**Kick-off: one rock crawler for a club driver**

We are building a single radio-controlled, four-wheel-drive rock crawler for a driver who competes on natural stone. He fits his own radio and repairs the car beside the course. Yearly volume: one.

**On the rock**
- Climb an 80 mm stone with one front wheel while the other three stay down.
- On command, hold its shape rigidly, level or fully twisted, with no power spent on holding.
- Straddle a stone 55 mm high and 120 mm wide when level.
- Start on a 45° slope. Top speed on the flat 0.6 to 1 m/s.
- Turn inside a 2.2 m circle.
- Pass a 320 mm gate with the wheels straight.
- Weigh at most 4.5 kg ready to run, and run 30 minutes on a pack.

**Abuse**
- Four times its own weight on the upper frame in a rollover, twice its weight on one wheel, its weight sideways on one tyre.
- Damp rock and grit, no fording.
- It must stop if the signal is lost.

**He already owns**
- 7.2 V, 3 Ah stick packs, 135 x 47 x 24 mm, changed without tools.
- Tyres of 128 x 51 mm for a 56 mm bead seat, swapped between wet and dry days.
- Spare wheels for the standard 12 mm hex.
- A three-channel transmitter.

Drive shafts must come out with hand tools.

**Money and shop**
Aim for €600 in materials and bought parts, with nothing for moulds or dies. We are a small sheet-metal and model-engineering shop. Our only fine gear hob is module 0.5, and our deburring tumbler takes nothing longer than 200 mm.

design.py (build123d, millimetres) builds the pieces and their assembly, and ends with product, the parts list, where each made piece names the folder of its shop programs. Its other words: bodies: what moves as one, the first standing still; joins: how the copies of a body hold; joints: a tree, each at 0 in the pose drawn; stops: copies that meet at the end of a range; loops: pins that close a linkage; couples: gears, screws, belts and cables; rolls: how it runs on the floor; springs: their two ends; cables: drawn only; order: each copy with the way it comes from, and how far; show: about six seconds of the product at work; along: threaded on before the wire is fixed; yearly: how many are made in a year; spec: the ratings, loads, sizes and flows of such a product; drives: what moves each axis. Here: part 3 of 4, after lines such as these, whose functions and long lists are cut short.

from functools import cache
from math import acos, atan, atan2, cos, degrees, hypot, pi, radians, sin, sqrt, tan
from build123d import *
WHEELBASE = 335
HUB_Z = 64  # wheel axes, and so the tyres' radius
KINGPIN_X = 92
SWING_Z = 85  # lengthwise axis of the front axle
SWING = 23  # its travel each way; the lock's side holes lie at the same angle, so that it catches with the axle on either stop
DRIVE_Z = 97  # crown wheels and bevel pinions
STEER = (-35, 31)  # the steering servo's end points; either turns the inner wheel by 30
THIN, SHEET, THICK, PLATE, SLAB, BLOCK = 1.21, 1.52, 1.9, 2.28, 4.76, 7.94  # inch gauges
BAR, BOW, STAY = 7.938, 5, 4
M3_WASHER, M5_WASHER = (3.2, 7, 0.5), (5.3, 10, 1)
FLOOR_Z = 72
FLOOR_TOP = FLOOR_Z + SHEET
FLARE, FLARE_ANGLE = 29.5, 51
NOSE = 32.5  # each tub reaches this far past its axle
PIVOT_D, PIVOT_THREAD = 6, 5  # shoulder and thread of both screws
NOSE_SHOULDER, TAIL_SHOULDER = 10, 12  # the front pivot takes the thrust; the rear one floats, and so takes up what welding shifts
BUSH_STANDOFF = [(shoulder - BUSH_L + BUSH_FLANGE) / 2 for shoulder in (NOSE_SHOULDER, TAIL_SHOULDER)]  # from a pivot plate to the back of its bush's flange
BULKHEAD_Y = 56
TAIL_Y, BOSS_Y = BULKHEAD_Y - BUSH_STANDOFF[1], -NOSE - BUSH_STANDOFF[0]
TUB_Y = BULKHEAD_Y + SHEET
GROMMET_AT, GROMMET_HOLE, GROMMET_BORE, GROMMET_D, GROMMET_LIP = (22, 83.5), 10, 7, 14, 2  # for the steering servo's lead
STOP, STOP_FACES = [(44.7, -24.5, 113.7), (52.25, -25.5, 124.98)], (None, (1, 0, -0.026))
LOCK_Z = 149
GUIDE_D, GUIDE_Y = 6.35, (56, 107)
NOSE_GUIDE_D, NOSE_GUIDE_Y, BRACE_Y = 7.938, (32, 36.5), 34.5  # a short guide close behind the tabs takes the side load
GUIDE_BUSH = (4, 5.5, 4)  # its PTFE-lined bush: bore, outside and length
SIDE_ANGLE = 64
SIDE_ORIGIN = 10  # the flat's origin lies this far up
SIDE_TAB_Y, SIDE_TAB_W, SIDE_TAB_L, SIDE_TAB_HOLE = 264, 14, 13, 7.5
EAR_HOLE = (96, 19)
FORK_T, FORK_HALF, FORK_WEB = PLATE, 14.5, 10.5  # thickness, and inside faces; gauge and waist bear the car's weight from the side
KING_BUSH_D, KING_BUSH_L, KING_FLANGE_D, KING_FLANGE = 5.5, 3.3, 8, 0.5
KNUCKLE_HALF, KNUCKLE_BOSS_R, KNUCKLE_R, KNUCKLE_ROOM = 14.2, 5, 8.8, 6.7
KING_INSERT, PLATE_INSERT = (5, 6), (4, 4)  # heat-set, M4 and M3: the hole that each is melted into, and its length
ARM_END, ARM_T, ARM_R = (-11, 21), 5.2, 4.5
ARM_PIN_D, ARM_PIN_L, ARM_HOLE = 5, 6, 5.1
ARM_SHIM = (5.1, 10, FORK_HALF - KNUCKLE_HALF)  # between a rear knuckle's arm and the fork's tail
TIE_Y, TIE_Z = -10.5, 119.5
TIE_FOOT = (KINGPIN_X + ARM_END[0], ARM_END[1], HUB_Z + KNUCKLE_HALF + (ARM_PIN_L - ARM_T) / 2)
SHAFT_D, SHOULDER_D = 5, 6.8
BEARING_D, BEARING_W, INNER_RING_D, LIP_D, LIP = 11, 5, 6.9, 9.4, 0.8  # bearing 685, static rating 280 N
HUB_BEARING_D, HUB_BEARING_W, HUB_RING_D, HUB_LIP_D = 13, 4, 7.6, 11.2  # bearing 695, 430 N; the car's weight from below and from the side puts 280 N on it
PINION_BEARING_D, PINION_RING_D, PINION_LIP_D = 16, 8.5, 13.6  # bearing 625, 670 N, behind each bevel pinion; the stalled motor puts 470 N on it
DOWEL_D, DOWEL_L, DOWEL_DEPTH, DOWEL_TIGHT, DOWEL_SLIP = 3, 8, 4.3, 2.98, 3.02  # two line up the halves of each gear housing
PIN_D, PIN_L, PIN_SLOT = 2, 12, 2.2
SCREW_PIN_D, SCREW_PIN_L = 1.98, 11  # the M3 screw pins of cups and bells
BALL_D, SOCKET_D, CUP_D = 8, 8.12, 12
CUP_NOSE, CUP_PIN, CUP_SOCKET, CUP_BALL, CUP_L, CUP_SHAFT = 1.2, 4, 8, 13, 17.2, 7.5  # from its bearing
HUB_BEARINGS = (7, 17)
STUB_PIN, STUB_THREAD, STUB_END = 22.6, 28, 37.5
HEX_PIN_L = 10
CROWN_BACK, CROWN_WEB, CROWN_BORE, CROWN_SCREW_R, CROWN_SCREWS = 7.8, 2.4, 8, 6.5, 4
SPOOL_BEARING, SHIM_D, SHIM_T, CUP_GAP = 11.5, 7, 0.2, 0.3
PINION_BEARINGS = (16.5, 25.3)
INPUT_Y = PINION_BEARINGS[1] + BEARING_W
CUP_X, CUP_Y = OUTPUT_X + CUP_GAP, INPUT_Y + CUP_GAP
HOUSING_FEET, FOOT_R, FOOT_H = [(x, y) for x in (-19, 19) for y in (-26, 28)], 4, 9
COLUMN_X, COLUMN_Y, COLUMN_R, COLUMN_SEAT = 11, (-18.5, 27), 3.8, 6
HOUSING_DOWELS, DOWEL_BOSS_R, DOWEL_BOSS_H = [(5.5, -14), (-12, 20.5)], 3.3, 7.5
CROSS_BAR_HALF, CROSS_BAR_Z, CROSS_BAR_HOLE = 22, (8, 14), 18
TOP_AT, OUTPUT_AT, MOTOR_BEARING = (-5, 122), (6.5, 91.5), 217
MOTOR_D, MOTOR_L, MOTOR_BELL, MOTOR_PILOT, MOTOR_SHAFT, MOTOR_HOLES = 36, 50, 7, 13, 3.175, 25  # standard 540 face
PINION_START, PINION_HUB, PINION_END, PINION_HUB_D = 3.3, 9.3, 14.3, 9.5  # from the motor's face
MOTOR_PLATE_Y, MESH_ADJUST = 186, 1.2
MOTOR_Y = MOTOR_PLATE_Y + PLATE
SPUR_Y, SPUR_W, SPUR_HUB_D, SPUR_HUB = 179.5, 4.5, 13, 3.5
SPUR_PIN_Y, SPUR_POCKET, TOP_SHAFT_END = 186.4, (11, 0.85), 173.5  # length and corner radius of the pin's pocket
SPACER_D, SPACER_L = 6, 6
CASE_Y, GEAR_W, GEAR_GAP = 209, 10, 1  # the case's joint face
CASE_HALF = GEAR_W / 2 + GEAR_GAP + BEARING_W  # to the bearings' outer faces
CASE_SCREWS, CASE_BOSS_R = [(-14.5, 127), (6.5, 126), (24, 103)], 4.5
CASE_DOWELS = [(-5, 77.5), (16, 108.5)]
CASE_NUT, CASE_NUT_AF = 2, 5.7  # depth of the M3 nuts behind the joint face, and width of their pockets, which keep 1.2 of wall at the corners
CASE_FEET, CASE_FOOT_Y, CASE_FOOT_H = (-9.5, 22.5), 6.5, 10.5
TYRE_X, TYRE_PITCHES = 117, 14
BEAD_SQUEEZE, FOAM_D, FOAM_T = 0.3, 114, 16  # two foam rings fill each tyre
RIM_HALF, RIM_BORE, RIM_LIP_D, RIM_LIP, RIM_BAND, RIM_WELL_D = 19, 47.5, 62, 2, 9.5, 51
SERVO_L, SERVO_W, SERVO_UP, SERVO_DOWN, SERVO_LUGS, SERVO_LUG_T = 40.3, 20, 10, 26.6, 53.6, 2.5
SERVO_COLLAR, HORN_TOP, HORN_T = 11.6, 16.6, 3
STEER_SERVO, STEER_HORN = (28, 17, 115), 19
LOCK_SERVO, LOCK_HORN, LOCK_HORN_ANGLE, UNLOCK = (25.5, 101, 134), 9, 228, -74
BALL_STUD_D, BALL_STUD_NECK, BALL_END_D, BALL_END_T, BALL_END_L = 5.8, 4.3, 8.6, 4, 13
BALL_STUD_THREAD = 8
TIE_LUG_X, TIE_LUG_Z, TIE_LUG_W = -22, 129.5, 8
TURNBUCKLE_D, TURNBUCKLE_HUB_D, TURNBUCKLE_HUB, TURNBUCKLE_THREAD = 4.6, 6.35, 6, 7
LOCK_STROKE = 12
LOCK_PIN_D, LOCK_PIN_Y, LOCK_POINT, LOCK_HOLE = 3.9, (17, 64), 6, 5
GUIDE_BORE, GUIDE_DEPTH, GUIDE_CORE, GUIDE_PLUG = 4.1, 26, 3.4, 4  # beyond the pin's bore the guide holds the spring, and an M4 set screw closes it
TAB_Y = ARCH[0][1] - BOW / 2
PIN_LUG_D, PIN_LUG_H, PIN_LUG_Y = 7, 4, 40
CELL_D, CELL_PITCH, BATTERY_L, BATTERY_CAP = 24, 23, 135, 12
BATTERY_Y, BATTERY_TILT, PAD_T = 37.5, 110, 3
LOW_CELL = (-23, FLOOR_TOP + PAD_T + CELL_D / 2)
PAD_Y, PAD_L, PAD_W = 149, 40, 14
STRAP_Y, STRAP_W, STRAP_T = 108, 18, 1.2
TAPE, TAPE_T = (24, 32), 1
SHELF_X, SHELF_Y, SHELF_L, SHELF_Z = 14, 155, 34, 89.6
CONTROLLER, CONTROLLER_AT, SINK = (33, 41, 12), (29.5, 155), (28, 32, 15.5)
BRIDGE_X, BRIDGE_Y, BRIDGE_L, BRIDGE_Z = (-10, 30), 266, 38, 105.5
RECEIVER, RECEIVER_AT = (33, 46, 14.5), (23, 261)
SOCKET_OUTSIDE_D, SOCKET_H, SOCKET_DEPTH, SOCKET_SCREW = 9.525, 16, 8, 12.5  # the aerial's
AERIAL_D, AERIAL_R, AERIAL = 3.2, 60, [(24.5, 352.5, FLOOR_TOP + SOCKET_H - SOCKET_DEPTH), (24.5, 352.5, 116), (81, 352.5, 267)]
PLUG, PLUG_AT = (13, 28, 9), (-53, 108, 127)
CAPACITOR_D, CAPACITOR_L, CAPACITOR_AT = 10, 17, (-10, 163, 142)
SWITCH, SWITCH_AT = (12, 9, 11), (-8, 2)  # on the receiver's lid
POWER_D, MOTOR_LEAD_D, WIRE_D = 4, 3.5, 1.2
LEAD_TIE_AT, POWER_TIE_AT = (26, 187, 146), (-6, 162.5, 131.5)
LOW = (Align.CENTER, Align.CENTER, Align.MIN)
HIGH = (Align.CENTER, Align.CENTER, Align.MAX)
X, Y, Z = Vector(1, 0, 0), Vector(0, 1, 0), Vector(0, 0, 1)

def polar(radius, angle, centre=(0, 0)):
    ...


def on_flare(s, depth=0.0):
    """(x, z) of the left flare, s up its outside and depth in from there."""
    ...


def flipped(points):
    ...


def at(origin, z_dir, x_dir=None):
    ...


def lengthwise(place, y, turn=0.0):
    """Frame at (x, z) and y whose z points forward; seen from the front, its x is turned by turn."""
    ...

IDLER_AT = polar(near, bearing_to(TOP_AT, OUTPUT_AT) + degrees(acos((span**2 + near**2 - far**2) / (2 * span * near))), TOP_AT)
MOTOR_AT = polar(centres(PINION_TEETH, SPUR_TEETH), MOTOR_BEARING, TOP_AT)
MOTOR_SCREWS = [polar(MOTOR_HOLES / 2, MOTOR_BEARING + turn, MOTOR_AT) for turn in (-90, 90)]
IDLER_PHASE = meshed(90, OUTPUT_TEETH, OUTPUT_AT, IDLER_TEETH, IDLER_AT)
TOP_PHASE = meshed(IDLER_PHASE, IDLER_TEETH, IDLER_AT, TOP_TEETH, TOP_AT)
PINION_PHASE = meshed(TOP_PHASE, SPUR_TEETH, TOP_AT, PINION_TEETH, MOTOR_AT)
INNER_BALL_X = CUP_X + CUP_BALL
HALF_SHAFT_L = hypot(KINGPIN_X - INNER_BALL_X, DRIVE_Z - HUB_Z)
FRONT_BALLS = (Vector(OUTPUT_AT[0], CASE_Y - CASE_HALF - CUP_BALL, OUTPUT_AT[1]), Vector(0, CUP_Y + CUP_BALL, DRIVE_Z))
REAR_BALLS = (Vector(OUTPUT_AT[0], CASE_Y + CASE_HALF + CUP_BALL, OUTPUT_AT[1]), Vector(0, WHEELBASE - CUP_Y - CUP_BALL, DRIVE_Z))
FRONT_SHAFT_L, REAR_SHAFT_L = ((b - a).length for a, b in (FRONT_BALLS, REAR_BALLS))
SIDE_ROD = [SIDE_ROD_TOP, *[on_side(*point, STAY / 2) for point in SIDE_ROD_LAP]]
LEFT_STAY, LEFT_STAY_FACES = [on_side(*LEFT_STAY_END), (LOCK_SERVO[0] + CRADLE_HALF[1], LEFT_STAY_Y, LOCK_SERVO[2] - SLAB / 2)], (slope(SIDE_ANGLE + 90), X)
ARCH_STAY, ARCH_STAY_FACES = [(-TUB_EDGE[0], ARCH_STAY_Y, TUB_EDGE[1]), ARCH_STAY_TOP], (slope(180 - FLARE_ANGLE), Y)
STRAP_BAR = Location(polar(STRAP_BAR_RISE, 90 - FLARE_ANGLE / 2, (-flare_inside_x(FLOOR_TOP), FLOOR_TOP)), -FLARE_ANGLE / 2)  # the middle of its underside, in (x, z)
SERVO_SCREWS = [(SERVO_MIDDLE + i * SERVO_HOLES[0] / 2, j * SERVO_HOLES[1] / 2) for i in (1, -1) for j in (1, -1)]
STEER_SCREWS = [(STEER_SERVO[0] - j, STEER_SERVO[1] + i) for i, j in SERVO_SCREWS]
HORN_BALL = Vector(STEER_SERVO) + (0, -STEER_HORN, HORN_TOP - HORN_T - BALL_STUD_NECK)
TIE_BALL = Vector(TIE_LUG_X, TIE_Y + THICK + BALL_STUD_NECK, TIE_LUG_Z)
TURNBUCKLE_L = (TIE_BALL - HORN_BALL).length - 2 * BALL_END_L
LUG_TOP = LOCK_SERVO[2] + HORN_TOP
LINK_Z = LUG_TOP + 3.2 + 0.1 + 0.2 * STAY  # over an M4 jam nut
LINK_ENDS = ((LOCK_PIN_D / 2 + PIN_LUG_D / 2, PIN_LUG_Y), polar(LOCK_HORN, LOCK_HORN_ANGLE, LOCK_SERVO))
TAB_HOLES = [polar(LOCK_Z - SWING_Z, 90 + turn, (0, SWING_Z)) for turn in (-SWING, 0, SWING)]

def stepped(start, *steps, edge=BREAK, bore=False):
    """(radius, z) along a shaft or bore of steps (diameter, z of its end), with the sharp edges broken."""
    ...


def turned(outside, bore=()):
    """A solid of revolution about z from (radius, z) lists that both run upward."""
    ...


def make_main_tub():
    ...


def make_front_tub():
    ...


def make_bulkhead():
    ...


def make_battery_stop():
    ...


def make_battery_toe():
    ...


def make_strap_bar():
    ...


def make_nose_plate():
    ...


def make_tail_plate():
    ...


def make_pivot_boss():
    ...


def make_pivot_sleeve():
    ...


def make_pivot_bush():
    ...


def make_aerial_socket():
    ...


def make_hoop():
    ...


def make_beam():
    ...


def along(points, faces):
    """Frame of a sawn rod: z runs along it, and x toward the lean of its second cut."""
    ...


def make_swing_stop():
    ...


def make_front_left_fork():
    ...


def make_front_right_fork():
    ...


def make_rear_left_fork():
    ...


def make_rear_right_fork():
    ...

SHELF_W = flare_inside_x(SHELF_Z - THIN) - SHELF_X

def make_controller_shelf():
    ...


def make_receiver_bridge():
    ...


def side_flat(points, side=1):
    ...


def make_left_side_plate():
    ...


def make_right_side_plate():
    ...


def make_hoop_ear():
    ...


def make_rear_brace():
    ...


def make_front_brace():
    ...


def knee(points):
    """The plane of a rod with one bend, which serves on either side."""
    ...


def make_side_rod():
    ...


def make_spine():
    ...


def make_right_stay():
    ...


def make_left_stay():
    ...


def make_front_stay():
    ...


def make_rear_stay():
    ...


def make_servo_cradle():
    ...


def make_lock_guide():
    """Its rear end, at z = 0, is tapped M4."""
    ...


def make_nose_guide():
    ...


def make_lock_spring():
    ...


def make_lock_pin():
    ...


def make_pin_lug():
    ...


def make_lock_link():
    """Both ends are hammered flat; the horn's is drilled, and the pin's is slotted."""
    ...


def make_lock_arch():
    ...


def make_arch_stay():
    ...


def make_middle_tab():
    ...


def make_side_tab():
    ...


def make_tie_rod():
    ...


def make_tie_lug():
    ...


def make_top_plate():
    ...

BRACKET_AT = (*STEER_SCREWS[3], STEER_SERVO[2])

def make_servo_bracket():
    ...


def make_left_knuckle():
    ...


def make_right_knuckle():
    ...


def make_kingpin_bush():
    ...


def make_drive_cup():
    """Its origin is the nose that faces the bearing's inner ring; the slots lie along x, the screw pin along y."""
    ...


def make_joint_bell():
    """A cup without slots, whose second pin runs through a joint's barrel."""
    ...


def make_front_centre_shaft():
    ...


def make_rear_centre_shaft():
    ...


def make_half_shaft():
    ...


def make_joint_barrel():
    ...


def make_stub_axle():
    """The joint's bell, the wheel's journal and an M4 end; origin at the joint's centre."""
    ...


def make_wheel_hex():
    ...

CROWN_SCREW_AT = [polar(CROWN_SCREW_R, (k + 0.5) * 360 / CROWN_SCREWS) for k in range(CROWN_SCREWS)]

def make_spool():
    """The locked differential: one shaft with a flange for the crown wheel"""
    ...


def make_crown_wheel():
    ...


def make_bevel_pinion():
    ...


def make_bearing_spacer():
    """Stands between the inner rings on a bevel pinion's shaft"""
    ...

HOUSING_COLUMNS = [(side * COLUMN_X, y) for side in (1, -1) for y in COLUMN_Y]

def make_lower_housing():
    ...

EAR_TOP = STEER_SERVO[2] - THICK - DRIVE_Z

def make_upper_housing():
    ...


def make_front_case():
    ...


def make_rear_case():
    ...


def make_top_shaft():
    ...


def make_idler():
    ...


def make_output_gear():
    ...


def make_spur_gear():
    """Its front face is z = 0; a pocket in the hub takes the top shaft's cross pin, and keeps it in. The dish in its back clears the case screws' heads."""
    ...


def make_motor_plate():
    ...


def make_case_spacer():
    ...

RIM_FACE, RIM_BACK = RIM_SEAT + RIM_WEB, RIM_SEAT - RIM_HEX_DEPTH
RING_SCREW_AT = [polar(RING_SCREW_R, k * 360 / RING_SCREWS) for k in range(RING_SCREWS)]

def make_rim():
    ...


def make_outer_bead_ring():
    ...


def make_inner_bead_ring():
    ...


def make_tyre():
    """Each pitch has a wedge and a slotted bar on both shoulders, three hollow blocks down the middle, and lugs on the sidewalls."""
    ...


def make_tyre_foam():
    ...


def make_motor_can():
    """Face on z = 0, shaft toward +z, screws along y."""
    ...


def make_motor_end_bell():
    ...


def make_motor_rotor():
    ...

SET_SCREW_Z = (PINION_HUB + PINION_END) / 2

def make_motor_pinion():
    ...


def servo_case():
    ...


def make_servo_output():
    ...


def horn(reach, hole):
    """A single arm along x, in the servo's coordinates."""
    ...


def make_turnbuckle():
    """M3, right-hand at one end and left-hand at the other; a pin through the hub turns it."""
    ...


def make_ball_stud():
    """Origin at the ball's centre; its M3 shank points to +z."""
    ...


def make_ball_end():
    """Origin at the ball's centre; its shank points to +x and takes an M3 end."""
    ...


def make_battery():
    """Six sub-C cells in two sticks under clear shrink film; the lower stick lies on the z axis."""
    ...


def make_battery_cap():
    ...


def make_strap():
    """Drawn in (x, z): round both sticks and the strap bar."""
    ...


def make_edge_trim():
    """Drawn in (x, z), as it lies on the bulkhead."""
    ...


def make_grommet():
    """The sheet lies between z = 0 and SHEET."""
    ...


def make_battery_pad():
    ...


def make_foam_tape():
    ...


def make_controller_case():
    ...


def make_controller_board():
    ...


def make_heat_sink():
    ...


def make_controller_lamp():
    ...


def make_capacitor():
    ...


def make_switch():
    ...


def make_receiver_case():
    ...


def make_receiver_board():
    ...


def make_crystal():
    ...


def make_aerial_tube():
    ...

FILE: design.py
def make_aerial_cap():
    return turned([(2.3, -6), (2.6, 2), (3.4, 9), (2.6, 11)], [(AERIAL_D / 2, -6), (AERIAL_D / 2, 0), (0, 0), (0, 11)])


def make_battery_plug():
    """Both halves of the two-pole plug, mated, with their latch."""
    with BuildPart() as plug:
        Box(*PLUG)
        fillet(plug.edges().filter_by(Axis.Y), 1.5)
        with Locations((0, 2, PLUG[2] / 2)):
            Box(5, 13, 2.6, align=LOW)
        with Locations((0, 4, 0)):
            Box(PLUG[0] + 1.6, 14, PLUG[2] + 1.2)
    return plug.part


# ---- Standard parts
def hexagon_socket(top, af, depth):
    with BuildSketch(Plane.XY.offset(top)) as socket:
        RegularPolygon(af / 2, 6, major_radius=False)
    extrude(socket.sketch, -depth, mode=Mode.SUBTRACT)


def shank(d, length):
    return [(0.38 * d, -length), (d / 2, 0.12 * d - length), (d / 2, 0)]


@cache
def cap_screw(d, length):
    head, key = {2: (3.8, 1.5), 3: (5.5, 2.5), 4: (7, 3), 5: (8.5, 4)}[d]
    with BuildPart() as screw:
        add(turned([*shank(d, length), (head / 2, 0), (head / 2, 0.9 * d), (head / 2 - 0.09 * d, d)]))
        hexagon_socket(d, key, 0.55 * d)
    return screw.part


@cache
def button_screw(length):
    with BuildPart() as screw:
        add(turned([*shank(3, length), (2.85, 0), (2.85, 0.25), (2.6, 0.66), (2, 1.25), (1.2, 1.65)]))
        hexagon_socket(1.65, 2, 1.1)
    return screw.part


@cache
def pan_screw(d, length, tapping=False):
    head, high = {2.2: (4.2, 1.83), 2.9: (5.5, 2.41), 3: (5.6, 2.4)}[d]
    point = [(0.1 * d, -length), (d / 2, 0.8 * d - length), (d / 2, 0)] if tapping else shank(d, length)
    with BuildPart() as screw:
        add(turned([*point, (head / 2, 0), (head / 2, 0.52 * high), (0.43 * head, 0.82 * high), (0.3 * head, high)]))
        with Locations((0, 0, high)):
            Box(0.5 * head, 0.13 * head, 0.55 * high, align=HIGH, mode=Mode.SUBTRACT)
            Box(0.13 * head, 0.5 * head, 0.55 * high, align=HIGH, mode=Mode.SUBTRACT)
    return screw.part


def set_screw(d=3, length=3):
    with BuildPart() as screw:
        add(turned(shank(d, length)))
        hexagon_socket(0, d / 2, 0.4 * d)
    return screw.part


def make_cup_pin():
    """A screw pin; its origin is on the shaft's axis, and its thread seats on the shaft."""
    with BuildPart() as screw:
        add(turned(stepped(CUP_D / 2 - SCREW_PIN_L, (SCREW_PIN_D, SHAFT_D / 2), (3, CUP_D / 2), edge=0.15)))
        hexagon_socket(CUP_D / 2, 1.5, 2)
    return screw.part


@cache
def shoulder_screw(d, length):
    """Origin at the shoulder's end; the thread points to -z."""
    thread, reach, neck, head, high, key = {6: (5, 9.5, 2.4, 10, 4.5, 3), 5: (4, 8, 2, 9, 4, 2.5)}[d]
    with BuildPart() as screw:
        add(turned(stepped(-reach, (thread, -neck), (0.76 * thread, 0), (d, length), (head, length + high), edge=0.2)))
        hexagon_socket(length + high, key, high / 2)
    return screw.part


@cache
def nut(d, locking=False):
    af, high, whole = {3: (5.5, 2.4, 4), 4: (7, 3.2, 5), 5: (8, 4.7, 6.2)}[d]
    with BuildPart() as body:
        with BuildSketch():
            RegularPolygon(af / 2, 6, major_radius=False)
        extrude(amount=high)
        add(turned([(af / 2, 0), (0.6 * af, 0.16 * high), (0.6 * af, 0.84 * high), (af / 2, high)]), mode=Mode.INTERSECT)
        if locking:
            add(turned([(0.47 * af, high), (0.47 * af, whole - 0.5), (0.4 * af, whole)]))
        Cylinder(d / 2, 2 * whole, mode=Mode.SUBTRACT)
    return body.part


def washer(bore, outside, t):
    return turned(stepped(0, (outside, t), edge=0), stepped(0, (bore, t), edge=0))


@cache
def insert(d, length):
    return turned(stepped(-length, (d, 0), edge=0), stepped(-length, (d - 1, 0), edge=0))


@cache
def pin(length, d=PIN_D):
    return turned(stepped(0, (d, length), edge=0.1 * d))


def bearing_rings(outside, width, ring, lip):
    """The inner ring, and the outer ring with its balls and shields."""
    shield, gap = lip / 2 - 0.1, ring / 2 + 0.03
    return (turned(stepped(0, (ring, width), edge=0), stepped(0, (SHAFT_D, width), edge=0.15, bore=True)),
            turned(stepped(0, (outside, width), edge=0.15), [(shield, 0), (shield, 0.3), (gap, 0.3), (gap, width - 0.3), (shield, width - 0.3), (shield, width)]))


# ---- Where things stand. The rear axle is the front one turned round; the corners go front left, front right, rear right, rear left.
AXLES = [Location(), Pos(0, WHEELBASE, 0) * Rot(0, 0, 180)]
CORNERS = [(axle, side) for axle in AXLES for side in (1, -1)]
DRIVES = [axle * Pos(0, 0, DRIVE_Z) for axle in AXLES]
SPOOLS = [drive * at((0, 0, 0), X, Y) for drive in DRIVES]
PINIONS = [drive * at((0, 0, 0), -Y, X) for drive in DRIVES]
KNUCKLES = [axle * Pos(side * KINGPIN_X, 0, HUB_Z) for axle, side in CORNERS]
HUBS = [place * at((0, 0, 0), side * X, side * Y) for place, (_, side) in zip(KNUCKLES, CORNERS)]
WHEELS = [hub * Pos(0, 0, TYRE_X - KINGPIN_X) for hub in HUBS]
FORKS = [place * at((0, -FORK_WEB - FORK_T, 0), Y, Z) for place in KNUCKLES]
HALF_SHAFTS = [axle * at((side * INNER_BALL_X, 0, DRIVE_Z), way := Vector(side * (KINGPIN_X - INNER_BALL_X), 0, HUB_Z - DRIVE_Z), Y.cross(way)) for axle, side in CORNERS]
CENTRE_SHAFTS = [at(b, a - b, (a - b).cross(Z).cross(a - b)) for a, b in (FRONT_BALLS, REAR_BALLS)]
SHAFTS = HALF_SHAFTS + CENTRE_SHAFTS
JOINT_CENTRES = [(shaft * Pos(0, 0, length)).position for shaft, length in zip(SHAFTS, [HALF_SHAFT_L] * 4 + [FRONT_SHAFT_L, REAR_SHAFT_L])]
BARRELS = [at(centre, way := Plane(shaft).y_dir, Z.cross(way)) for shaft, centre in zip(SHAFTS, JOINT_CENTRES)]
CASE = lengthwise((0, 0), CASE_Y)
TOP, IDLER, OUTPUT = (lengthwise(place, CASE_Y, phase) for place, phase in ((TOP_AT, TOP_PHASE), (IDLER_AT, IDLER_PHASE), (OUTPUT_AT, 90)))
MOTOR, ROTOR = lengthwise(MOTOR_AT, MOTOR_Y, MOTOR_BEARING), lengthwise(MOTOR_AT, MOTOR_Y, PINION_PHASE)
OVER = Rot(180, 0, 0)
CUPS = [axle * at((side * CUP_X, 0, DRIVE_Z), side * X, side * Y) for axle, side in CORNERS] + [drive * at((0, CUP_Y, 0), Y, -X) for drive in DRIVES]
BELLS = [OUTPUT * turn * Pos(0, 0, CASE_HALF) for turn in (Rot(0, 0, 180), OVER)]
HUB_BEARING_AT = [hub * Pos(0, 0, z) for hub in HUBS for z in HUB_BEARINGS]
PINION_BEARING_AT = [place * OVER * Pos(0, 0, PINION_BEARINGS[0]) for place in PINIONS]
BEARINGS = ([spool * turn * Pos(0, 0, SPOOL_BEARING) for spool in SPOOLS for turn in (Location(), OVER)] + [place * OVER * Pos(0, 0, PINION_BEARINGS[1]) for place in PINIONS]
            + [shaft * turn * Pos(0, 0, CASE_HALF - BEARING_W) for shaft in (TOP, IDLER, OUTPUT) for turn in (Location(), OVER)])
RINGS = [wheel * turn * Pos(0, 0, RIM_HALF) for wheel in WHEELS for turn in (Location(), OVER)]
KINGPINS = [place * turn * Pos(0, 0, KNUCKLE_HALF + KING_BUSH_L) for place in KNUCKLES for turn in (Location(), OVER)]
ARM_ENDS = [place * Pos(side * ARM_END[0], ARM_END[1], TIE_FOOT[2] - HUB_Z if axle == AXLES[0] else FORK_HALF) for place, (axle, side) in zip(KNUCKLES, CORNERS)]
PIVOTS = [at((0, -NOSE, SWING_Z), -Y, X), at((0, TAIL_Y, SWING_Z), Y, X)]
SIDES = [at((side * x, 0, z), (-side * sin(radians(SIDE_ANGLE)), 0, cos(radians(SIDE_ANGLE))), (side * cos(radians(SIDE_ANGLE)), 0, sin(radians(SIDE_ANGLE))))
         for side in (1, -1) for x, z in [polar(SIDE_ORIGIN, SIDE_ANGLE, on_flare(FLARE, SHEET))]]
CAGE_SCREWS = ([plate * Pos(*side_flat([EAR_HOLE], side)[0], -SHEET) * OVER for plate, side in zip(SIDES, (1, -1))]
               + [at((side * x, SIDE_TAB_Y, z), (side * sin(radians(FLARE_ANGLE)), 0, -cos(radians(FLARE_ANGLE))), Y) for side in (1, -1) for x,
                  z in [on_flare(FLARE - SIDE_TAB_HOLE)]])
SERVOS = [Pos(STEER_SERVO) * Rot(0, 0, 90), Pos(LOCK_SERVO) * Rot(0, 0, -90)]
STUDS = [at(HORN_BALL, Z, X), at(TIE_BALL, -Y, X)]
DRAG = (TIE_BALL - HORN_BALL).normalized()
BALL_ENDS = [at(HORN_BALL, DRAG.cross(Z).cross(DRAG), DRAG), at(TIE_BALL, DRAG.cross(Y).cross(DRAG), -DRAG)]
BATTERY = lengthwise(LOW_CELL, BATTERY_Y + BATTERY_L, BATTERY_TILT)
ESC = Pos(*CONTROLLER_AT, SHELF_Z + TAPE_T)
RADIO = Pos(*RECEIVER_AT, BRIDGE_Z + TAPE_T)
BATTERY_PLUG, CAPACITOR = Pos(PLUG_AT) * Rot(0, 60, 0), Pos(CAPACITOR_AT) * Rot(0, -15, 0)
LEAD_TIE, POWER_TIE = at(LEAD_TIE_AT, (-1, 2, 0.5), (2, 1, 0)), at(POWER_TIE_AT, (1, 0, -0.8), Y)


def crosswise(length):
    """Puts a pin through the origin along y."""
    return at((0, -length / 2, 0), Y)


if __name__ == "__main__":
    cup, bell, cup_pin, king_bush, shim = make_drive_cup(), make_joint_bell(), make_cup_pin(), make_kingpin_bush(), washer(SHAFT_D + 0.1, SHIM_D, SHIM_T)
    bearing_in, bearing_out = bearing_rings(BEARING_D, BEARING_W, INNER_RING_D, LIP_D)
    hub_in, hub_out = bearing_rings(HUB_BEARING_D, HUB_BEARING_W, HUB_RING_D, HUB_LIP_D)
    pinion_in, pinion_out = bearing_rings(PINION_BEARING_D, BEARING_W, PINION_RING_D, PINION_LIP_D)
    half_shaft, barrel, stub, wheel_hex = make_half_shaft(), make_joint_barrel(), make_stub_axle(), make_wheel_hex()
    lower, upper, spool, crown, bevel_pinion = make_lower_housing(), make_upper_housing(), make_spool(), make_crown_wheel(), make_bevel_pinion()
    rim, outer_ring, inner_ring, tyre, foam = make_rim(), make_outer_bead_ring(), make_inner_bead_ring(), make_tyre(), make_tyre_foam()

    left_knuckle, right_knuckle, stop, side_rod, ear, side_tab = make_left_knuckle(), make_right_knuckle(), make_swing_stop(), make_side_rod(), make_hoop_ear(), make_side_tab()
    servo, servo_output, stud, ball_end = servo_case(), make_servo_output(), make_ball_stud(), make_ball_end()
    spacer, bearing_spacer, tape, battery_cap = make_case_spacer(), make_bearing_spacer(), make_foam_tape(), make_battery_cap()
    assembly = Compound(children=[
        Pos(0, 0, FLOOR_Z) * make_main_tub(),  # Main tub-1
        Pos(0, 0, FLOOR_Z) * make_front_tub(),  # Front tub-1
        lengthwise((0, 0), TUB_Y) * make_bulkhead(),  # Bulkhead-1
        lengthwise((0, 0), BATTERY_Y + BATTERY_L + SHEET) * make_battery_stop(),  # Battery stop-1
        at((LOW_CELL[0], BULKHEAD_Y, FLOOR_Z), Z, -Y) * make_battery_toe(),  # Battery toe-1
        lengthwise((0, 0), STRAP_Y) * STRAP_BAR * Rot(-90, 0, 0) * make_strap_bar(),  # Strap bar-1
        lengthwise(GROMMET_AT, TUB_Y) * make_grommet(),  # Grommet-1
        Location() * make_hoop(),  # Hoop-1
        *[axle * make_beam() for axle in AXLES],  # Beam
        *[place * stop for place in (along(STOP, STOP_FACES), along(flipped(STOP), [None, *flipped(STOP_FACES[1:])]))],  # Swing stop
        SIDES[0] * Pos(0, 0, -SHEET) * ear,  # Hoop ear-1
        SIDES[1] * OVER * ear,  # Hoop ear-2
        FORKS[0] * make_front_left_fork(),  # Front left fork-1
        FORKS[1] * make_front_right_fork(),  # Front right fork-1
        FORKS[2] * make_rear_right_fork(),  # Rear right fork-1
        FORKS[3] * make_rear_left_fork(),  # Rear left fork-1
        at((SHELF_X + SHELF_W / 2, SHELF_Y, SHELF_Z), -Z, -X) * make_controller_shelf(),  # Controller shelf-1
        at((sum(BRIDGE_X) / 2, BRIDGE_Y, BRIDGE_Z), -Z, X) * make_receiver_bridge(),  # Receiver bridge-1
        lengthwise((0, SWING_Z), BLOCK - NOSE) * make_nose_plate(),  # Nose plate-1
        lengthwise((0, SWING_Z), TAIL_Y) * make_tail_plate(),  # Tail plate-1
        lengthwise((0, SWING_Z), BOSS_Y) * make_pivot_boss(),  # Pivot boss-1
        at((0, TUB_Y, SWING_Z), Y, X) * make_pivot_sleeve(),  # Pivot sleeve-1
        *[pivot * Pos(0, 0, standoff) * make_pivot_bush() for pivot, standoff in zip(PIVOTS, BUSH_STANDOFF)],  # Pivot bush
        PIVOTS[0] * shoulder_screw(PIVOT_D, NOSE_SHOULDER),  # Nose screw-1
        PIVOTS[1] * shoulder_screw(PIVOT_D, TAIL_SHOULDER),  # Tail screw-1
        SIDES[0] * make_left_side_plate(),  # Left side plate-1
        SIDES[1] * make_right_side_plate(),  # Right side plate-1
        Location() * make_rear_brace(),  # Rear brace-1
        Location() * make_front_brace(),  # Front brace-1
        *[knee(points).location * side_rod for points in (SIDE_ROD, flipped(SIDE_ROD))],  # Side rod
        Location() * make_spine(),  # Spine-1
        Location() * make_right_stay(),  # Right stay-1
        along(LEFT_STAY, LEFT_STAY_FACES) * make_left_stay(),  # Left stay-1
        Location() * make_front_stay(),  # Front stay-1
        Location() * make_rear_stay(),  # Rear stay-1
        SERVOS[1] * Pos(0, 0, -SLAB) * make_servo_cradle(),  # Servo cradle-1
        *[place * button_screw(8) for place in CAGE_SCREWS],  # Cage screw
        *[place * Pos(0, 0, -2 * SHEET) * OVER * washer(*M3_WASHER) for place in CAGE_SCREWS],  # Cage washer
        *[place * Pos(0, 0, -2 * SHEET - M3_WASHER[2]) * OVER * nut(3, True) for place in CAGE_SCREWS],  # Cage nut
        lengthwise((0, LOCK_Z), GUIDE_Y[1]) * make_lock_guide(),  # Lock guide-1
        lengthwise((0, LOCK_Z), NOSE_GUIDE_Y[1]) * make_nose_guide(),  # Nose guide-1
        lengthwise((0, LOCK_Z), LOCK_PIN_Y[1]) * make_lock_pin(),  # Lock pin-1
        lengthwise((0, LOCK_Z), NOSE_GUIDE_Y[0] + GUIDE_BUSH[2]) * washer(*GUIDE_BUSH),  # Guide bush-1
        at((0, LOCK_PIN_Y[1], LOCK_Z), Y) * make_lock_spring(),  # Lock spring-1
        at((0, GUIDE_Y[1], LOCK_Z), Y) * set_screw(4, GUIDE_PLUG),  # Guide screw-1
        Pos(*LINK_ENDS[0], LUG_TOP - PIN_LUG_H) * make_pin_lug(),  # Pin lug-1
        Location() * make_lock_link(),  # Lock link-1
        *[Pos(*end, LUG_TOP) * nut(4) for end in LINK_ENDS],  # Jam nut
        *[Pos(*end, LINK_Z + 0.2 * STAY + 0.1) * cap_screw(4, 8) for end in LINK_ENDS],  # Link screw
        Location() * make_lock_arch(),  # Lock arch-1
        along(ARCH_STAY, ARCH_STAY_FACES) * make_arch_stay(),  # Arch stay-1
        lengthwise(TAB_HOLES[1], TAB_Y) * make_middle_tab(),  # Middle tab-1
        lengthwise(TAB_HOLES[0], TAB_Y) * side_tab,  # Side tab-1
        lengthwise(TAB_HOLES[2], TAB_Y - THICK) * Rot(0, 180, 0) * side_tab,  # Side tab-2
        Location() * make_tie_rod(),  # Tie rod-1
        lengthwise((TIE_LUG_X, TIE_LUG_Z), TIE_Y + THICK) * make_tie_lug(),  # Tie lug-1
        Pos(0, 0, STEER_SERVO[2] - THICK) * make_top_plate(),  # Top plate-1
        at(BRACKET_AT, -Z, X) * make_servo_bracket(),  # Servo bracket-1
        at((HORN_BALL + TIE_BALL) / 2, DRAG, DRAG.cross(Z).cross(DRAG)) * make_turnbuckle(),  # Turnbuckle-1
        *[place * stud for place in STUDS],  # Ball stud
        *[place * ball_end for place in BALL_ENDS],  # Ball end
        *[place * Pos(0, 0, BALL_STUD_NECK + t) * nut(3, True) for place, t in zip(STUDS, (HORN_T, THICK))],  # Stud nut
        SERVOS[0] * servo,  # Steering servo-1
        SERVOS[1] * servo,  # Lock servo-1
        SERVOS[0] * servo_output,  # Steering servo output-1
        SERVOS[1] * servo_output,  # Lock servo output-1
        Pos(STEER_SERVO) * Rot(0, 0, -90) * horn(STEER_HORN, 3.1),  # Steering horn-1
        Pos(LOCK_SERVO) * Rot(0, 0, LOCK_HORN_ANGLE) * horn(LOCK_HORN, 4),  # Lock horn-1
        *[place * Pos(0, 0, HORN_TOP) * pan_screw(3, 6) for place in SERVOS],  # Horn screw
        *[SERVOS[0] * Pos(*hole, SERVO_LUG_T) * cap_screw(4, 10) for hole in SERVO_SCREWS[:2]],  # Servo screw
        *[Pos(*hole, STEER_SERVO[2] - THICK) * OVER * nut(4, True) for hole in STEER_SCREWS[:2]],  # Servo nut
        *[SERVOS[1] * Pos(*hole, SERVO_LUG_T) * cap_screw(4, 8) for hole in SERVO_SCREWS],  # Cradle screw
        Pos(BRACKET_AT) * Pos(0, 0, SERVO_LUG_T) * pan_screw(3, 8),  # Bracket screw-1
        Pos(BRACKET_AT) * Pos(0, 0, -THICK) * OVER * nut(3),  # Bracket nut-1
        *[place * left_knuckle for place in KNUCKLES[::2]],  # Left knuckle
        *[place * right_knuckle for place in KNUCKLES[1::2]],  # Right knuckle
        *[place * Pos(0, 0, -KING_BUSH_L) * insert(*KING_INSERT) for place in KINGPINS],  # Kingpin insert
        *[place * OVER * king_bush for place in KINGPINS],  # Kingpin bush
        *[place * Pos(0, 0, KING_FLANGE) * cap_screw(4, 10) for place in KINGPINS],  # Kingpin screw
        *[place * OVER * shoulder_screw(ARM_PIN_D, ARM_PIN_L) for place in ARM_ENDS[:2]],  # Arm screw
        *[place * Pos(0, 0, FORK_T) * cap_screw(5, 16) for place in ARM_ENDS[2:]],  # Toe screw
        *[place * OVER * washer(*ARM_SHIM) for place in ARM_ENDS[2:]],  # Arm shim
        *[place * OVER * Pos(0, 0, ARM_SHIM[2] + ARM_T) * washer(*M5_WASHER) for place in ARM_ENDS[2:]],  # Arm washer
        *[place * OVER * Pos(0, 0, ARM_SHIM[2] + ARM_T + M5_WASHER[2]) * nut(5, True) for place in ARM_ENDS[2:]],  # Arm nut
        *[place * cup for place in CUPS],  # Drive cup
        *[place * bell for place in BELLS],  # Joint bell
        *[place * at((0, 0, CUP_PIN), Y) * cup_pin for place in CUPS + BELLS],  # Cup pin
        *[place * half_shaft for place in HALF_SHAFTS],  # Half shaft
        CENTRE_SHAFTS[0] * make_front_centre_shaft(),  # Front centre shaft-1
        CENTRE_SHAFTS[1] * make_rear_centre_shaft(),  # Rear centre shaft-1
        *[place * crosswise(PIN_L) * pin(PIN_L) for place in SHAFTS],  # Drive pin
        *[place * barrel for place in BARRELS],  # Joint barrel
        *[place * crosswise(PIN_L) * pin(PIN_L) for place in BARRELS],  # Joint pin
        *[hub * stub for hub in HUBS],  # Stub axle
        *[hub * Pos(0, 0, STUB_PIN) * crosswise(HEX_PIN_L) * pin(HEX_PIN_L) for hub in HUBS],  # Hex pin
        *[hub * wheel_hex for hub in HUBS],  # Wheel hex
        *[place * bearing_in for place in BEARINGS],  # Inner ring
        *[place * bearing_out for place in BEARINGS],  # Outer ring
        *[place * hub_in for place in HUB_BEARING_AT],  # Hub inner ring
        *[place * hub_out for place in HUB_BEARING_AT],  # Hub outer ring
        *[place * pinion_in for place in PINION_BEARING_AT],  # Pinion inner ring
        *[place * pinion_out for place in PINION_BEARING_AT],  # Pinion outer ring
        *[place * Pos(0, 0, BEARING_W) * bearing_spacer for place in PINION_BEARING_AT],  # Bearing spacer
        *[place * Pos(*hole, -DOWEL_DEPTH) * pin(DOWEL_L, DOWEL_D) for place, holes in zip([*DRIVES, CASE], [HOUSING_DOWELS] * 2 + [CASE_DOWELS]) for hole in holes],  # Dowel
        *[place * lower for place in DRIVES],  # Lower housing
        *[place * upper for place in DRIVES],  # Upper housing
        *[place * spool for place in SPOOLS],  # Spool
        *[place * crown for place in SPOOLS],  # Crown wheel
        *[place * turn * Pos(0, 0, SPOOL_BEARING - SHIM_T) * shim for place in SPOOLS for turn in (Location(), OVER)],  # Spool shim
        *[place * OVER * Pos(0, 0, y) * shim for place in PINIONS for y in (PINION_BEARINGS[0] - SHIM_T, INPUT_Y)],  # Pinion shim
        *[place * Pos(*hole, CROWN_WEB - CROWN_BACK) * cap_screw(2, 5) for place in SPOOLS for hole in CROWN_SCREW_AT],  # Crown screw
        *[place * bevel_pinion for place in PINIONS],  # Bevel pinion
        *[place * Pos(*column, -COLUMN_SEAT) * OVER * pan_screw(2.2, 13, True) for place in DRIVES for column in HOUSING_COLUMNS],  # Housing screw
        *[axle * Pos(*foot, FLOOR_Z) * OVER * pan_screw(2.9, 9.5, True) for axle in AXLES for foot in HOUSING_FEET],  # Foot screw
        *[Pos(x, CASE_Y + way * CASE_FOOT_Y, FLOOR_Z) * OVER * pan_screw(2.9, 9.5, True) for x in CASE_FEET for way in (1, -1)],  # Foot screw
        *[DRIVES[0] * Pos(*column, EAR_TOP) * insert(*PLATE_INSERT) for column in HOUSING_COLUMNS[1::2]],  # Plate insert
        *[Pos(*column, STEER_SERVO[2]) * button_screw(6) for column in HOUSING_COLUMNS[1::2]],  # Plate screw
        DRIVES[0] * Pos(*HOUSING_COLUMNS[0], CROSS_BAR_Z[1] + 1) * pan_screw(2.9, 6.5, True),  # Top screw-1
        DRIVES[0] * Pos(*HOUSING_COLUMNS[0], CROSS_BAR_Z[1]) * washer(4.3, 12, 1),  # Large washer-1
        CASE * make_front_case(),  # Front case-1
        CASE * make_rear_case(),  # Rear case-1
        TOP * make_top_shaft(),  # Top shaft-1
        IDLER * make_idler(),  # Idler-1
        OUTPUT * make_output_gear(),  # Output gear-1
        TOP * Pos(0, 0, CASE_Y - SPUR_Y) * make_spur_gear(),  # Spur gear-1
        TOP * Pos(0, 0, CASE_Y - SPUR_PIN_Y) * crosswise(HEX_PIN_L) * pin(HEX_PIN_L),  # Spur pin-1
        TOP * Pos(0, 0, CASE_Y - SPUR_Y) * nut(4, True),  # Spur nut-1
        lengthwise((0, 0), MOTOR_Y) * make_motor_plate(),  # Motor plate-1
        *[lengthwise(place, MOTOR_Y + SPACER_L) * spacer for place in CASE_SCREWS],  # Case spacer
        *[lengthwise(place, MOTOR_PLATE_Y) * button_screw(30) for place in CASE_SCREWS],  # Case screw
        *[lengthwise(place, CASE_Y + CASE_NUT) * OVER * nut(3, True) for place in CASE_SCREWS],  # Case nut
        MOTOR * make_motor_can(),  # Motor can-1
        MOTOR * make_motor_end_bell(),  # Motor end bell-1
        ROTOR * make_motor_rotor(),  # Motor rotor-1
        ROTOR * make_motor_pinion(),  # Motor pinion-1
        ROTOR * at((MOTOR_SHAFT / 2 - 0.3 + 3, 0, SET_SCREW_Z), X) * set_screw(),  # Set screw-1
        *[lengthwise(place, MOTOR_PLATE_Y) * button_screw(5) for place in MOTOR_SCREWS],  # Motor screw
        *[place * rim for place in WHEELS],  # Rim
        *[place * tyre for place in WHEELS],  # Tyre
        *[place * Pos(0, 0, z) * foam for place in WHEELS for z in (0, -FOAM_T)],  # Tyre foam
        *[place * outer_ring for place in RINGS[::2]],  # Outer bead ring
        *[place * inner_ring for place in RINGS[1::2]],  # Inner bead ring
        *[place * Pos(*hole, SHEET) * cap_screw(2, 6) for place in RINGS for hole in RING_SCREW_AT],  # Ring screw
        *[place * Pos(0, 0, RIM_FACE) * nut(4, True) for place in WHEELS],  # Wheel nut
        BATTERY * make_battery(),  # Battery-1
        *[place * battery_cap for place in (BATTERY, BATTERY * Pos(0, 0, BATTERY_L) * OVER)],  # Battery cap
        Pos(LOW_CELL[0], PAD_Y, FLOOR_TOP) * make_battery_pad(),  # Battery pad-1
        lengthwise((0, 0), TUB_Y) * make_edge_trim(),  # Edge trim-1
        lengthwise((0, 0), STRAP_Y) * make_strap(),  # Strap-1
        Pos(SHELF_X + SHELF_W / 2 + 1, SHELF_Y, SHELF_Z) * tape,  # Foam tape-1
        Pos(BRIDGE_X[1] - TAPE[0] / 2 - 3, BRIDGE_Y, BRIDGE_Z) * tape,  # Foam tape-2
        ESC * make_controller_case(),  # Controller case-1
        ESC * make_controller_board(),  # Controller board-1
        ESC * Pos(-1, 3, CONTROLLER[2]) * make_heat_sink(),  # Heat sink-1
        ESC * Pos(7, 4 - CONTROLLER[1] / 2, CONTROLLER[2]) * make_controller_lamp(),  # Controller lamp-1
        CAPACITOR * make_capacitor(),  # Capacitor-1
        RADIO * Pos(*SWITCH_AT, RECEIVER[2]) * make_switch(),  # Switch-1
        RADIO * make_receiver_case(),  # Receiver case-1
        RADIO * make_receiver_board(),  # Receiver board-1
        RADIO * Pos(RECEIVER[0] / 2 - 4, 2, RECEIVER[2]) * make_crystal(),  # Crystal-1
        Pos(*AERIAL[0][:2], FLOOR_TOP) * make_aerial_socket(),  # Aerial socket-1
        Pos(*AERIAL[0][:2], FLOOR_TOP) * at((0, AERIAL_D / 2 + 3, SOCKET_SCREW), Y) * set_screw(),  # Aerial screw-1
        Location() * make_aerial_tube(),  # Aerial tube-1
        at(AERIAL[2], Vector(AERIAL[2]) - Vector(AERIAL[1])) * make_aerial_cap(),  # Aerial cap-1
        BATTERY_PLUG * make_battery_plug(),  # Battery plug-1
    ])


# ---- The product
def copies(names, *numbers):
    """copies("Rim, Tyre", 1, 2) names Rim-1, Rim-2, Tyre-1 and Tyre-2; without numbers, the first of each."""
    return [f"{name}-{n}" for name in names.split(", ") for n in numbers or (1,)]


def made(names, material, finish):
    return {name: {"folder": name.lower().replace(" ", "_"), "material": material, "finish": finish} for name in names.split(", ")}


def bought(what, material, finish, grams, *threads, **more):
    listed = [{"male": male, "d": d, "pitch": {3: 0.5, 4: 0.7, 5: 0.8}[d], "from": a, "to": b} for male, d, a, b in threads]
    return {"bought": what, "material": material, "finish": finish, "grams": grams, **({"threads": listed} if listed else {}), **more}


def standard(names, what, finish="stainless steel"):
    return {name: {"bought": what, "finish": finish} for name in names.split(", ")}


def joined(kind, one, *others):
    return [[other, one, kind] for other in others]


def pairs(kind, name, partners):
    """Joins the copies of a piece, in their order, each to its partner."""
    return [[f"{name}-{n}", partner, kind] for n, partner in enumerate(partners, 1)]


def way_of(place, axis=Z):
    return (place * Pos(axis)).position - place.position


def hinge(name, on, moves, place, **more):
    return {"name": name, "type": "hinge", "on": on, "moves": moves, "at": place.position, "axis": way_of(place), **more}


def pin_in_slots(cup_body, shaft_body, cup, ball):
    """A drive pin runs along both slots of its cup; the two points lie close to the ball's centre, where the shaft's lean doesn't shift them."""
    return [{"type": "slot", "between": [cup_body, shaft_body], "at": on(ball, 0, y, 0), "axis": way_of(ball, Y), "along": way_of(cup)} for y in (0.1, -0.1)]


def put(names, way=Z, travel=60):
    return {"put": names if isinstance(names, list) else [names], "from": Vector(way), "travel": travel}


def each(names, way=Z, travel=60):
    return [put(name, way, travel) for name in names]


def by_path(names, *moves):
    return {"put": names if isinstance(names, list) else [names], "path": [Vector(move) for move in moves]}


def group(name, first, *steps):
    return {"group": name, "steps": [{"put": first if isinstance(first, list) else [first]}, *steps]}


def bearing(n, way, travel=25, rings="Inner ring, Outer ring"):
    return put(copies(rings, n), way, travel)


def lead(d, finish, *run, shift=(0, 0, 0)):
    """A cable through points; a body's name among them says what carries the points after it."""
    stations, body = [], "chassis"
    for item in run:
        if isinstance(item, str):
            body = item
        else:
            stations.append((body, Vector(item) + Vector(shift)))
    points = [point for _, point in stations]
    steps = [(b - a).normalized() for a, b in zip(points, points[1:])]
    return {"d": d, "finish": f"{finish} rubber", "through": [[body, point, (a + b).normalized()] for (body, point), a,
                                                              b in zip(stations, [steps[0], *steps], [*steps, steps[-1]])]}


def ribbon(colours, *run):
    """Thin wires side by side."""
    return [lead(WIRE_D, colour, *run, shift=((k - (len(colours) - 1) / 2) * WIRE_D, 0, 0)) for k, colour in enumerate(colours)]


def cable_tie(place, half_width, half_height):
    return lead(WIRE_D, "black", *[on(place, half_width * cos(k * pi / 4), half_height * sin(k * pi / 4), 0.1 * k) for k in range(10)])


def on(place, *point):
    return (place * Pos(*point)).position


CORNER_NAMES = ["front left", "front right", "rear right", "rear left"]
WHEEL_NAMES, SHAFT_NAMES = [f"{corner} wheel" for corner in CORNER_NAMES], [*CORNER_NAMES, "front centre", "rear centre"]
SHAFT_COPIES = copies("Half shaft", 1, 2, 3, 4) + copies("Front centre shaft, Rear centre shaft")
BELL_COPIES = copies("Stub axle", 1, 2, 3, 4) + copies("Joint bell", 1, 2)
KNUCKLE_COPIES = copies("Left knuckle, Right knuckle") + copies("Left knuckle, Right knuckle", 2)
HUB_RINGS, PINION_RINGS = "Hub inner ring, Hub outer ring", "Pinion inner ring, Pinion outer ring"
OUTWARD = [way_of(hub) for hub in HUBS]
STEEL, BLACK = "stainless steel 304", "blackened steel"
MOTOR_UNIT = "brushed DC motor 540, 85 turns, 7.2 V, 5400 rpm, 0.085 N m and 7 A at stall"
STEER_UNIT, LOCK_UNIT = "hobby servo standard 60 g, metal gears, 1.4 N m at 6 V", "hobby servo standard 48 g, metal gears, 0.5 N m at 6 V"
PACK_UNIT = "NiMH stick battery pack, six sub-C cells, 7.2 V, 3000 mAh, with a 15 A resettable fuse under its cap"
ESC_UNIT = "brushed motor speed controller 7.2 V 40 A, reversing, with drag brake, thermal cut-out and 6 V 5 A servo supply"
RADIO_UNIT = "radio receiver, three channels, 6 V, with failsafe"
BALL_UNIT = "ball joint 5.8 for model cars: M3 ball stud and snap-on end"
BEVEL_UNIT = "bevel gear set 38 and 13 teeth, module 0.8, case-hardened, for model car axles"

PIECES = {
    **made("Main tub, Front tub, Bulkhead, Battery stop, Hoop, Beam, Swing stop, Hoop ear, Front left fork, Front right fork, Rear left fork, Rear right fork, Controller shelf, "
           "Receiver bridge, Nose plate, Tail plate, Pivot boss, Pivot sleeve, Left side plate, Right side plate, Rear brace, Front brace, Side rod, Spine, Right stay, Left stay, "
           "Front stay, Rear stay, Servo cradle, Lock guide, Nose guide, Lock pin, Pin lug, Lock link, Lock arch, Arch stay, Middle tab, Side tab, "
           "Tie rod, Tie lug, Top plate, Servo bracket, Aerial socket, Battery toe, Strap bar, Lock spring", STEEL, "stainless steel"),
    **made("Pivot bush", "phosphor bronze", "bronze"),
    **made("Kingpin bush, Bearing spacer", "brass C360", "brass"),
    **made("Left knuckle, Right knuckle, Lower housing, Upper housing, Front case, Rear case", "PA12", "black plastic"),
    # Bar bought hardened and tempered to about 30 HRC. The motor stalled into one wheel (3.4 N m) puts up to 1300 MPa into a shaft's fork, 850 into its barrel and 1100 into
    # the joint's pin, so shanks, forks and barrels are hardened to 52 HRC (yield about 1600 MPa).
    **made("Drive cup, Joint bell, Half shaft, Front centre shaft, Rear centre shaft, Joint barrel, Stub axle, Spool, Top shaft, Idler, Output gear", "alloy steel 42CrMo4", BLACK),
    **made("Tyre foam", "foam", "grey foam"),
    **made("Spur gear", "acetal (POM)", "black plastic"),
    **made("Rim", "aluminium 6061-T6", "aluminium"),
    **made("Case spacer", "aluminium 6061-T6", "#3fae3a anodised aluminium"),
    **made("Motor plate", "aluminium 6061-T6", "black anodised aluminium"),
    "Outer bead ring": {"folder": "bead_ring", "material": "aluminium 6061-T6", "finish": "#9a5222 anodised aluminium"},
    **made("Inner bead ring", "aluminium 6061-T6", "black anodised aluminium"),
    "Wheel hex": bought("wheel hex for model cars, 12 mm, bore 5, slotted for a 2 mm pin", "aluminium", "aluminium", 1.4),
    "Turnbuckle": bought("turnbuckle for model cars, M3 right and left hand, 38 long", "aluminium", "#1c9be0 anodised aluminium", 1.5,
                         *[(True, 3, (0, 0, way * TURNBUCKLE_L / 2), (0, 0, way * (TURNBUCKLE_L / 2 + TURNBUCKLE_THREAD))) for way in (1, -1)]),
    "Tyre": bought("model crawler tyre for 2.2 inch rims, 128 x 51", "rubber", "#2c2c2e rubber", 105),
    "Crown wheel": bought(BEVEL_UNIT, "case-hardened steel", "steel", 15),
    "Bevel pinion": bought(BEVEL_UNIT, "case-hardened steel", "steel", 7),
    "Motor can": bought(MOTOR_UNIT, "steel", "zinc steel", 95, *[(False, 3, (0, y, 0), (0, y, -2)) for y in (MOTOR_HOLES / 2, -MOTOR_HOLES / 2)]),
    "Motor end bell": bought(MOTOR_UNIT, "pa66", "black plastic", 18),
    "Motor rotor": bought(MOTOR_UNIT, "steel", "steel", 57),
    "Motor pinion": bought("steel pinion 15 teeth, module 0.5, bore 3.175", "hardened steel", "steel", 3.8,
                           (False, 3, (MOTOR_SHAFT / 2, 0, SET_SCREW_Z), (PINION_HUB_D / 2, 0, SET_SCREW_Z))),
    "Steering servo": bought(STEER_UNIT, "pa6, glass-filled", "black plastic", 56),
    "Steering servo output": bought(STEER_UNIT, "brass", "brass", 1.2, (False, 3, (0, 0, HORN_TOP - 1.2), (0, 0, HORN_TOP - 8))),
    "Steering horn": bought(STEER_UNIT, "pa6, glass-filled", "black plastic", 1.5),
    "Lock servo": bought(LOCK_UNIT, "pa6, glass-filled", "black plastic", 45),
    "Lock servo output": bought(LOCK_UNIT, "brass", "brass", 1.2, (False, 3, (0, 0, HORN_TOP - 1.2), (0, 0, HORN_TOP - 8))),
    "Lock horn": bought(LOCK_UNIT, "aluminium", "black anodised aluminium", 1.5, (False, 4, (LOCK_HORN, 0, HORN_TOP), (LOCK_HORN, 0, HORN_TOP - HORN_T))),
    "Ball stud": bought(BALL_UNIT, "steel", "nickel", 1.3, (True, 3, (0, 0, BALL_STUD_NECK), (0, 0, BALL_STUD_NECK + BALL_STUD_THREAD))),
    "Ball end": bought(BALL_UNIT, "pa66", "black plastic", 0.4, (False, 3, (BALL_END_L, 0, 0), (BALL_END_L - TURNBUCKLE_THREAD - 0.8, 0, 0))),
    "Battery": bought(PACK_UNIT, "steel", "#b9b6b4 plastic", 370),
    "Battery cap": bought(PACK_UNIT, "pvc", "dark grey plastic", 5),
    "Battery plug": bought("two-pole battery plug and socket, keyed and latched, 15 A", "pa66", "white plastic", 6),
    "Strap": bought("hook-and-loop battery strap 18 x 200", "fabric", "black fabric", 3, flexible=True),
    "Battery pad": bought("self-adhesive foam pad 14 x 40 x 3", "foam", "black foam", 0.2),
    "Edge trim": bought("rubber edge trim, U-section for 1.5 sheet, cut to length", "rubber", "black rubber", 0.6),
    "Grommet": bought("rubber grommet for a 10 mm hole, 10 x 7, 1.5 mm panel", "rubber", "black rubber", 0.6, flexible=True),
    "Guide bush": bought("wrapped composite bush 4 x 5.5 x 4", "mild steel strip with sintered bronze and PTFE lining", "tin-plated steel", 0.34),
    "Foam tape": bought("double-sided foam tape pad 24 x 32 x 1", "foam", "grey foam", 0.2),
    "Controller case": bought(ESC_UNIT, "pc", "#3a2420 plastic", 8),
    "Controller board": bought(ESC_UNIT, "FR4", "green plastic", 18),
    "Heat sink": bought(ESC_UNIT, "aluminium", "#8a4fe0 anodised aluminium", 19),
    "Controller lamp": bought(ESC_UNIT, "pc", "red plastic", 0.2),
    "Capacitor": bought("electrolytic capacitor 1000 uF 16 V, on leads", "aluminium", "black plastic", 2.5),
    "Switch": bought("slide switch on a lead, 6 V 1 A", "abs", "#d8571c plastic", 2),
    "Receiver case": bought(RADIO_UNIT, "abs", "black plastic", 8),
    "Receiver board": bought(RADIO_UNIT, "FR4", "green plastic", 10),
    "Crystal": bought(RADIO_UNIT, "abs", "yellow plastic", 1),
    "Aerial tube": bought("aerial tube 3.2 x 205", "pp", "#b8e02c plastic", 1.2, flexible=True),
    "Aerial cap": bought("aerial tube cap 3.2", "rubber", "black rubber", 0.4),

    "Nose screw": bought("shoulder screw 6 x 10, M5, ISO 7379, 12.9", "alloy steel 12.9", "zinc steel", 5.9, (True, 5, (0, 0, -2.4), (0, 0, -9.5))),
    "Tail screw": bought("shoulder screw 6 x 12, M5, ISO 7379, 12.9", "alloy steel 12.9", "zinc steel", 6.3, (True, 5, (0, 0, -2.4), (0, 0, -9.5))),
    "Arm screw": bought("shoulder screw 5 x 6, M4, 12.9", "alloy steel 12.9", BLACK, 3.4, (True, 4, (0, 0, -2), (0, 0, -8))),
    "Large washer": bought("large or penny washer ISO7093 M4, 12 x 1, zinc steel", "steel", BLACK, 0.8),
    **standard("Inner ring, Outer ring", "BEARING 685", "steel"),
    **standard(HUB_RINGS, "BEARING 695", "steel"),
    **standard(PINION_RINGS, "BEARING 625", "steel"),
    **standard("Dowel", f"ISO2338 {DOWEL_D}x{DOWEL_L}", "steel"),
    "Cup pin": bought("screw pin for model car drive cups, M3 x 2 x 11, hardened", "hardened steel", "steel", 0.35, (True, 3, (0, 0, SHAFT_D / 2), (0, 0, CUP_D / 2))),
    **dict.fromkeys(("Drive pin", "Joint pin"), bought(f"hardened dowel pin {PIN_D} m6 x {PIN_L}, steel, ISO 8734", "hardened steel", "steel", 0.3)),
    **dict.fromkeys(("Hex pin", "Spur pin"), bought(f"hardened dowel pin {PIN_D} m6 x {HEX_PIN_L}, steel, ISO 8734", "hardened steel", "steel", 0.25)),
    **dict.fromkeys(("Spool shim", "Pinion shim"), bought("shim washer for model cars 5 x 7 x 0.2", "spring steel", "steel", 0.03)),
    "Arm shim": bought("shim ring DIN 988 5 x 10 x 0.3", "spring steel", "steel", 0.14),
    **standard("Toe screw", "ISO4762 M5x16"),
    **standard("Arm washer", "ISO7089 M5"),
    **standard("Arm nut", "ISO7040 M5"),
    **standard("Guide screw", f"ISO4026 M4x{GUIDE_PLUG}"),
    **standard("Cage screw", "ISO7380 M3x8"),
    **standard("Cage washer", "ISO7089 M3"),
    **standard("Case screw", "ISO7380 M3x30"),
    **standard("Motor screw", "ISO7380 M3x5"),
    **standard("Link screw, Cradle screw", "ISO4762 M4x8"),
    **standard("Kingpin screw, Servo screw", "ISO4762 M4x10"),
    **standard("Kingpin insert", "INSERT M4x6", "brass"),
    **standard("Plate insert", "INSERT M3x4", "brass"),
    **standard("Plate screw", "ISO7380 M3x6"),
    **standard("Crown screw", "ISO4762 M2x5", BLACK),
    **standard("Ring screw", "ISO4762 M2x6", BLACK),
    **standard("Horn screw", "ISO7045 M3x6", BLACK),
    **standard("Bracket screw", "ISO7045 M3x8"),
    **standard("Bracket nut", "ISO4032 M3"),
    **standard("Set screw, Aerial screw", "ISO4026 M3x3", BLACK),
    **standard("Housing screw", "TAPPING 2.2x13"),
    **standard("Foot screw", "TAPPING 2.9x9.5"),
    **standard("Top screw", "TAPPING 2.9x6.5", BLACK),
    **standard("Cage nut, Stud nut, Case nut", "ISO10511 M3"),
    **standard("Servo nut, Spur nut, Wheel nut", "ISO10511 M4"),
    **standard("Jam nut", "ISO4032 M4"),
}

BODIES = {
    "chassis": copies("Main tub"),
    "front axle": copies("Front tub, Beam, Front left fork, Front right fork, Nose plate, Tail plate, Lock arch, Arch stay, Middle tab, Top plate, Servo bracket, Steering servo, Bracket screw, "
                         "Bracket nut, Nose screw, Tail screw, Lower housing, Upper housing, Large washer, Top screw")
                  + copies("Side tab, Servo screw, Servo nut, Plate insert, Plate screw, Dowel", 1, 2)
                  + copies("Housing screw, Foot screw", 1, 2, 3, 4) + copies("Outer ring", 1, 2, 5) + copies("Pinion outer ring"),
    "left knuckle": copies("Left knuckle") + copies("Kingpin insert, Kingpin bush, Kingpin screw, Hub outer ring", 1, 2),
    "right knuckle": copies("Right knuckle") + copies("Kingpin insert, Kingpin bush, Kingpin screw, Hub outer ring", 3, 4),
    "tie rod": copies("Tie rod, Tie lug") + copies("Arm screw", 1, 2) + copies("Ball stud, Stud nut", 2),
    "drag link": copies("Turnbuckle") + copies("Ball end", 1, 2),
    "steering horn": copies("Steering servo output, Steering horn, Horn screw, Ball stud, Stud nut"),
    "lock horn": copies("Lock servo output, Lock horn") + copies("Horn screw, Jam nut, Link screw", 2),
    "lock link": copies("Lock link"),
    "lock pin": copies("Lock pin, Pin lug, Jam nut, Link screw"),
    "rotor": copies("Motor rotor, Motor pinion, Set screw"),
    "top shaft": copies("Top shaft, Spur gear, Spur pin, Spur nut") + copies("Inner ring", 7, 8),
    "idler": copies("Idler") + copies("Inner ring", 9, 10),
    "output": copies("Output gear") + copies("Inner ring", 11, 12) + copies("Joint bell", 1, 2) + copies("Cup pin", 7, 8) + copies("Joint pin", 5, 6),
}
JOINTS = [
    hinge("lock", "chassis", "lock horn", SERVOS[1], range=[UNLOCK, 0]),
    hinge("lock link", "lock horn", "lock link", Pos(*LINK_ENDS[1], LINK_Z)),
    {"name": "lock pin", "type": "slide", "on": "chassis", "moves": "lock pin", "at": (0, GUIDE_Y[0], LOCK_Z), "axis": Y, "range": [0, LOCK_STROKE]},
    hinge("swing", "chassis", "front axle", PIVOTS[1], range=[-SWING, SWING], after={"lock": UNLOCK, "steering": 0}, holds_by="load", lifted=True),
    hinge("steering", "front axle", "steering horn", SERVOS[0], range=list(STEER), after={"swing": 0}),
    {"name": "drag link", "type": "ball", "on": "steering horn", "moves": "drag link", "at": HORN_BALL, "axis": DRAG},
    hinge("left kingpin", "front axle", "left knuckle", KNUCKLES[0]),
    hinge("right kingpin", "front axle", "right knuckle", KNUCKLES[1]),
    hinge("tie rod", "left knuckle", "tie rod", ARM_ENDS[0]),
    hinge("motor", "chassis", "rotor", ROTOR),
    hinge("top shaft", "chassis", "top shaft", TOP),
    hinge("idler", "chassis", "idler", IDLER),
    hinge("drive", "chassis", "output", OUTPUT, after={"swing": 0, "steering": 0}),
]
LOOPS = [
    # Unless the pin waits on a tab, its spring keeps the screw in the front end of the link's slot, which then works as an eye
    {"between": ["lock link", "lock pin"], "at": (*LINK_ENDS[0], LINK_Z), "axis": Z},
    {"between": ["drag link", "tie rod"], "at": TIE_BALL, "axis": DRAG, "type": "ball"},
    {"between": ["tie rod", "right knuckle"], "at": ARM_ENDS[1].position, "axis": Z},
]
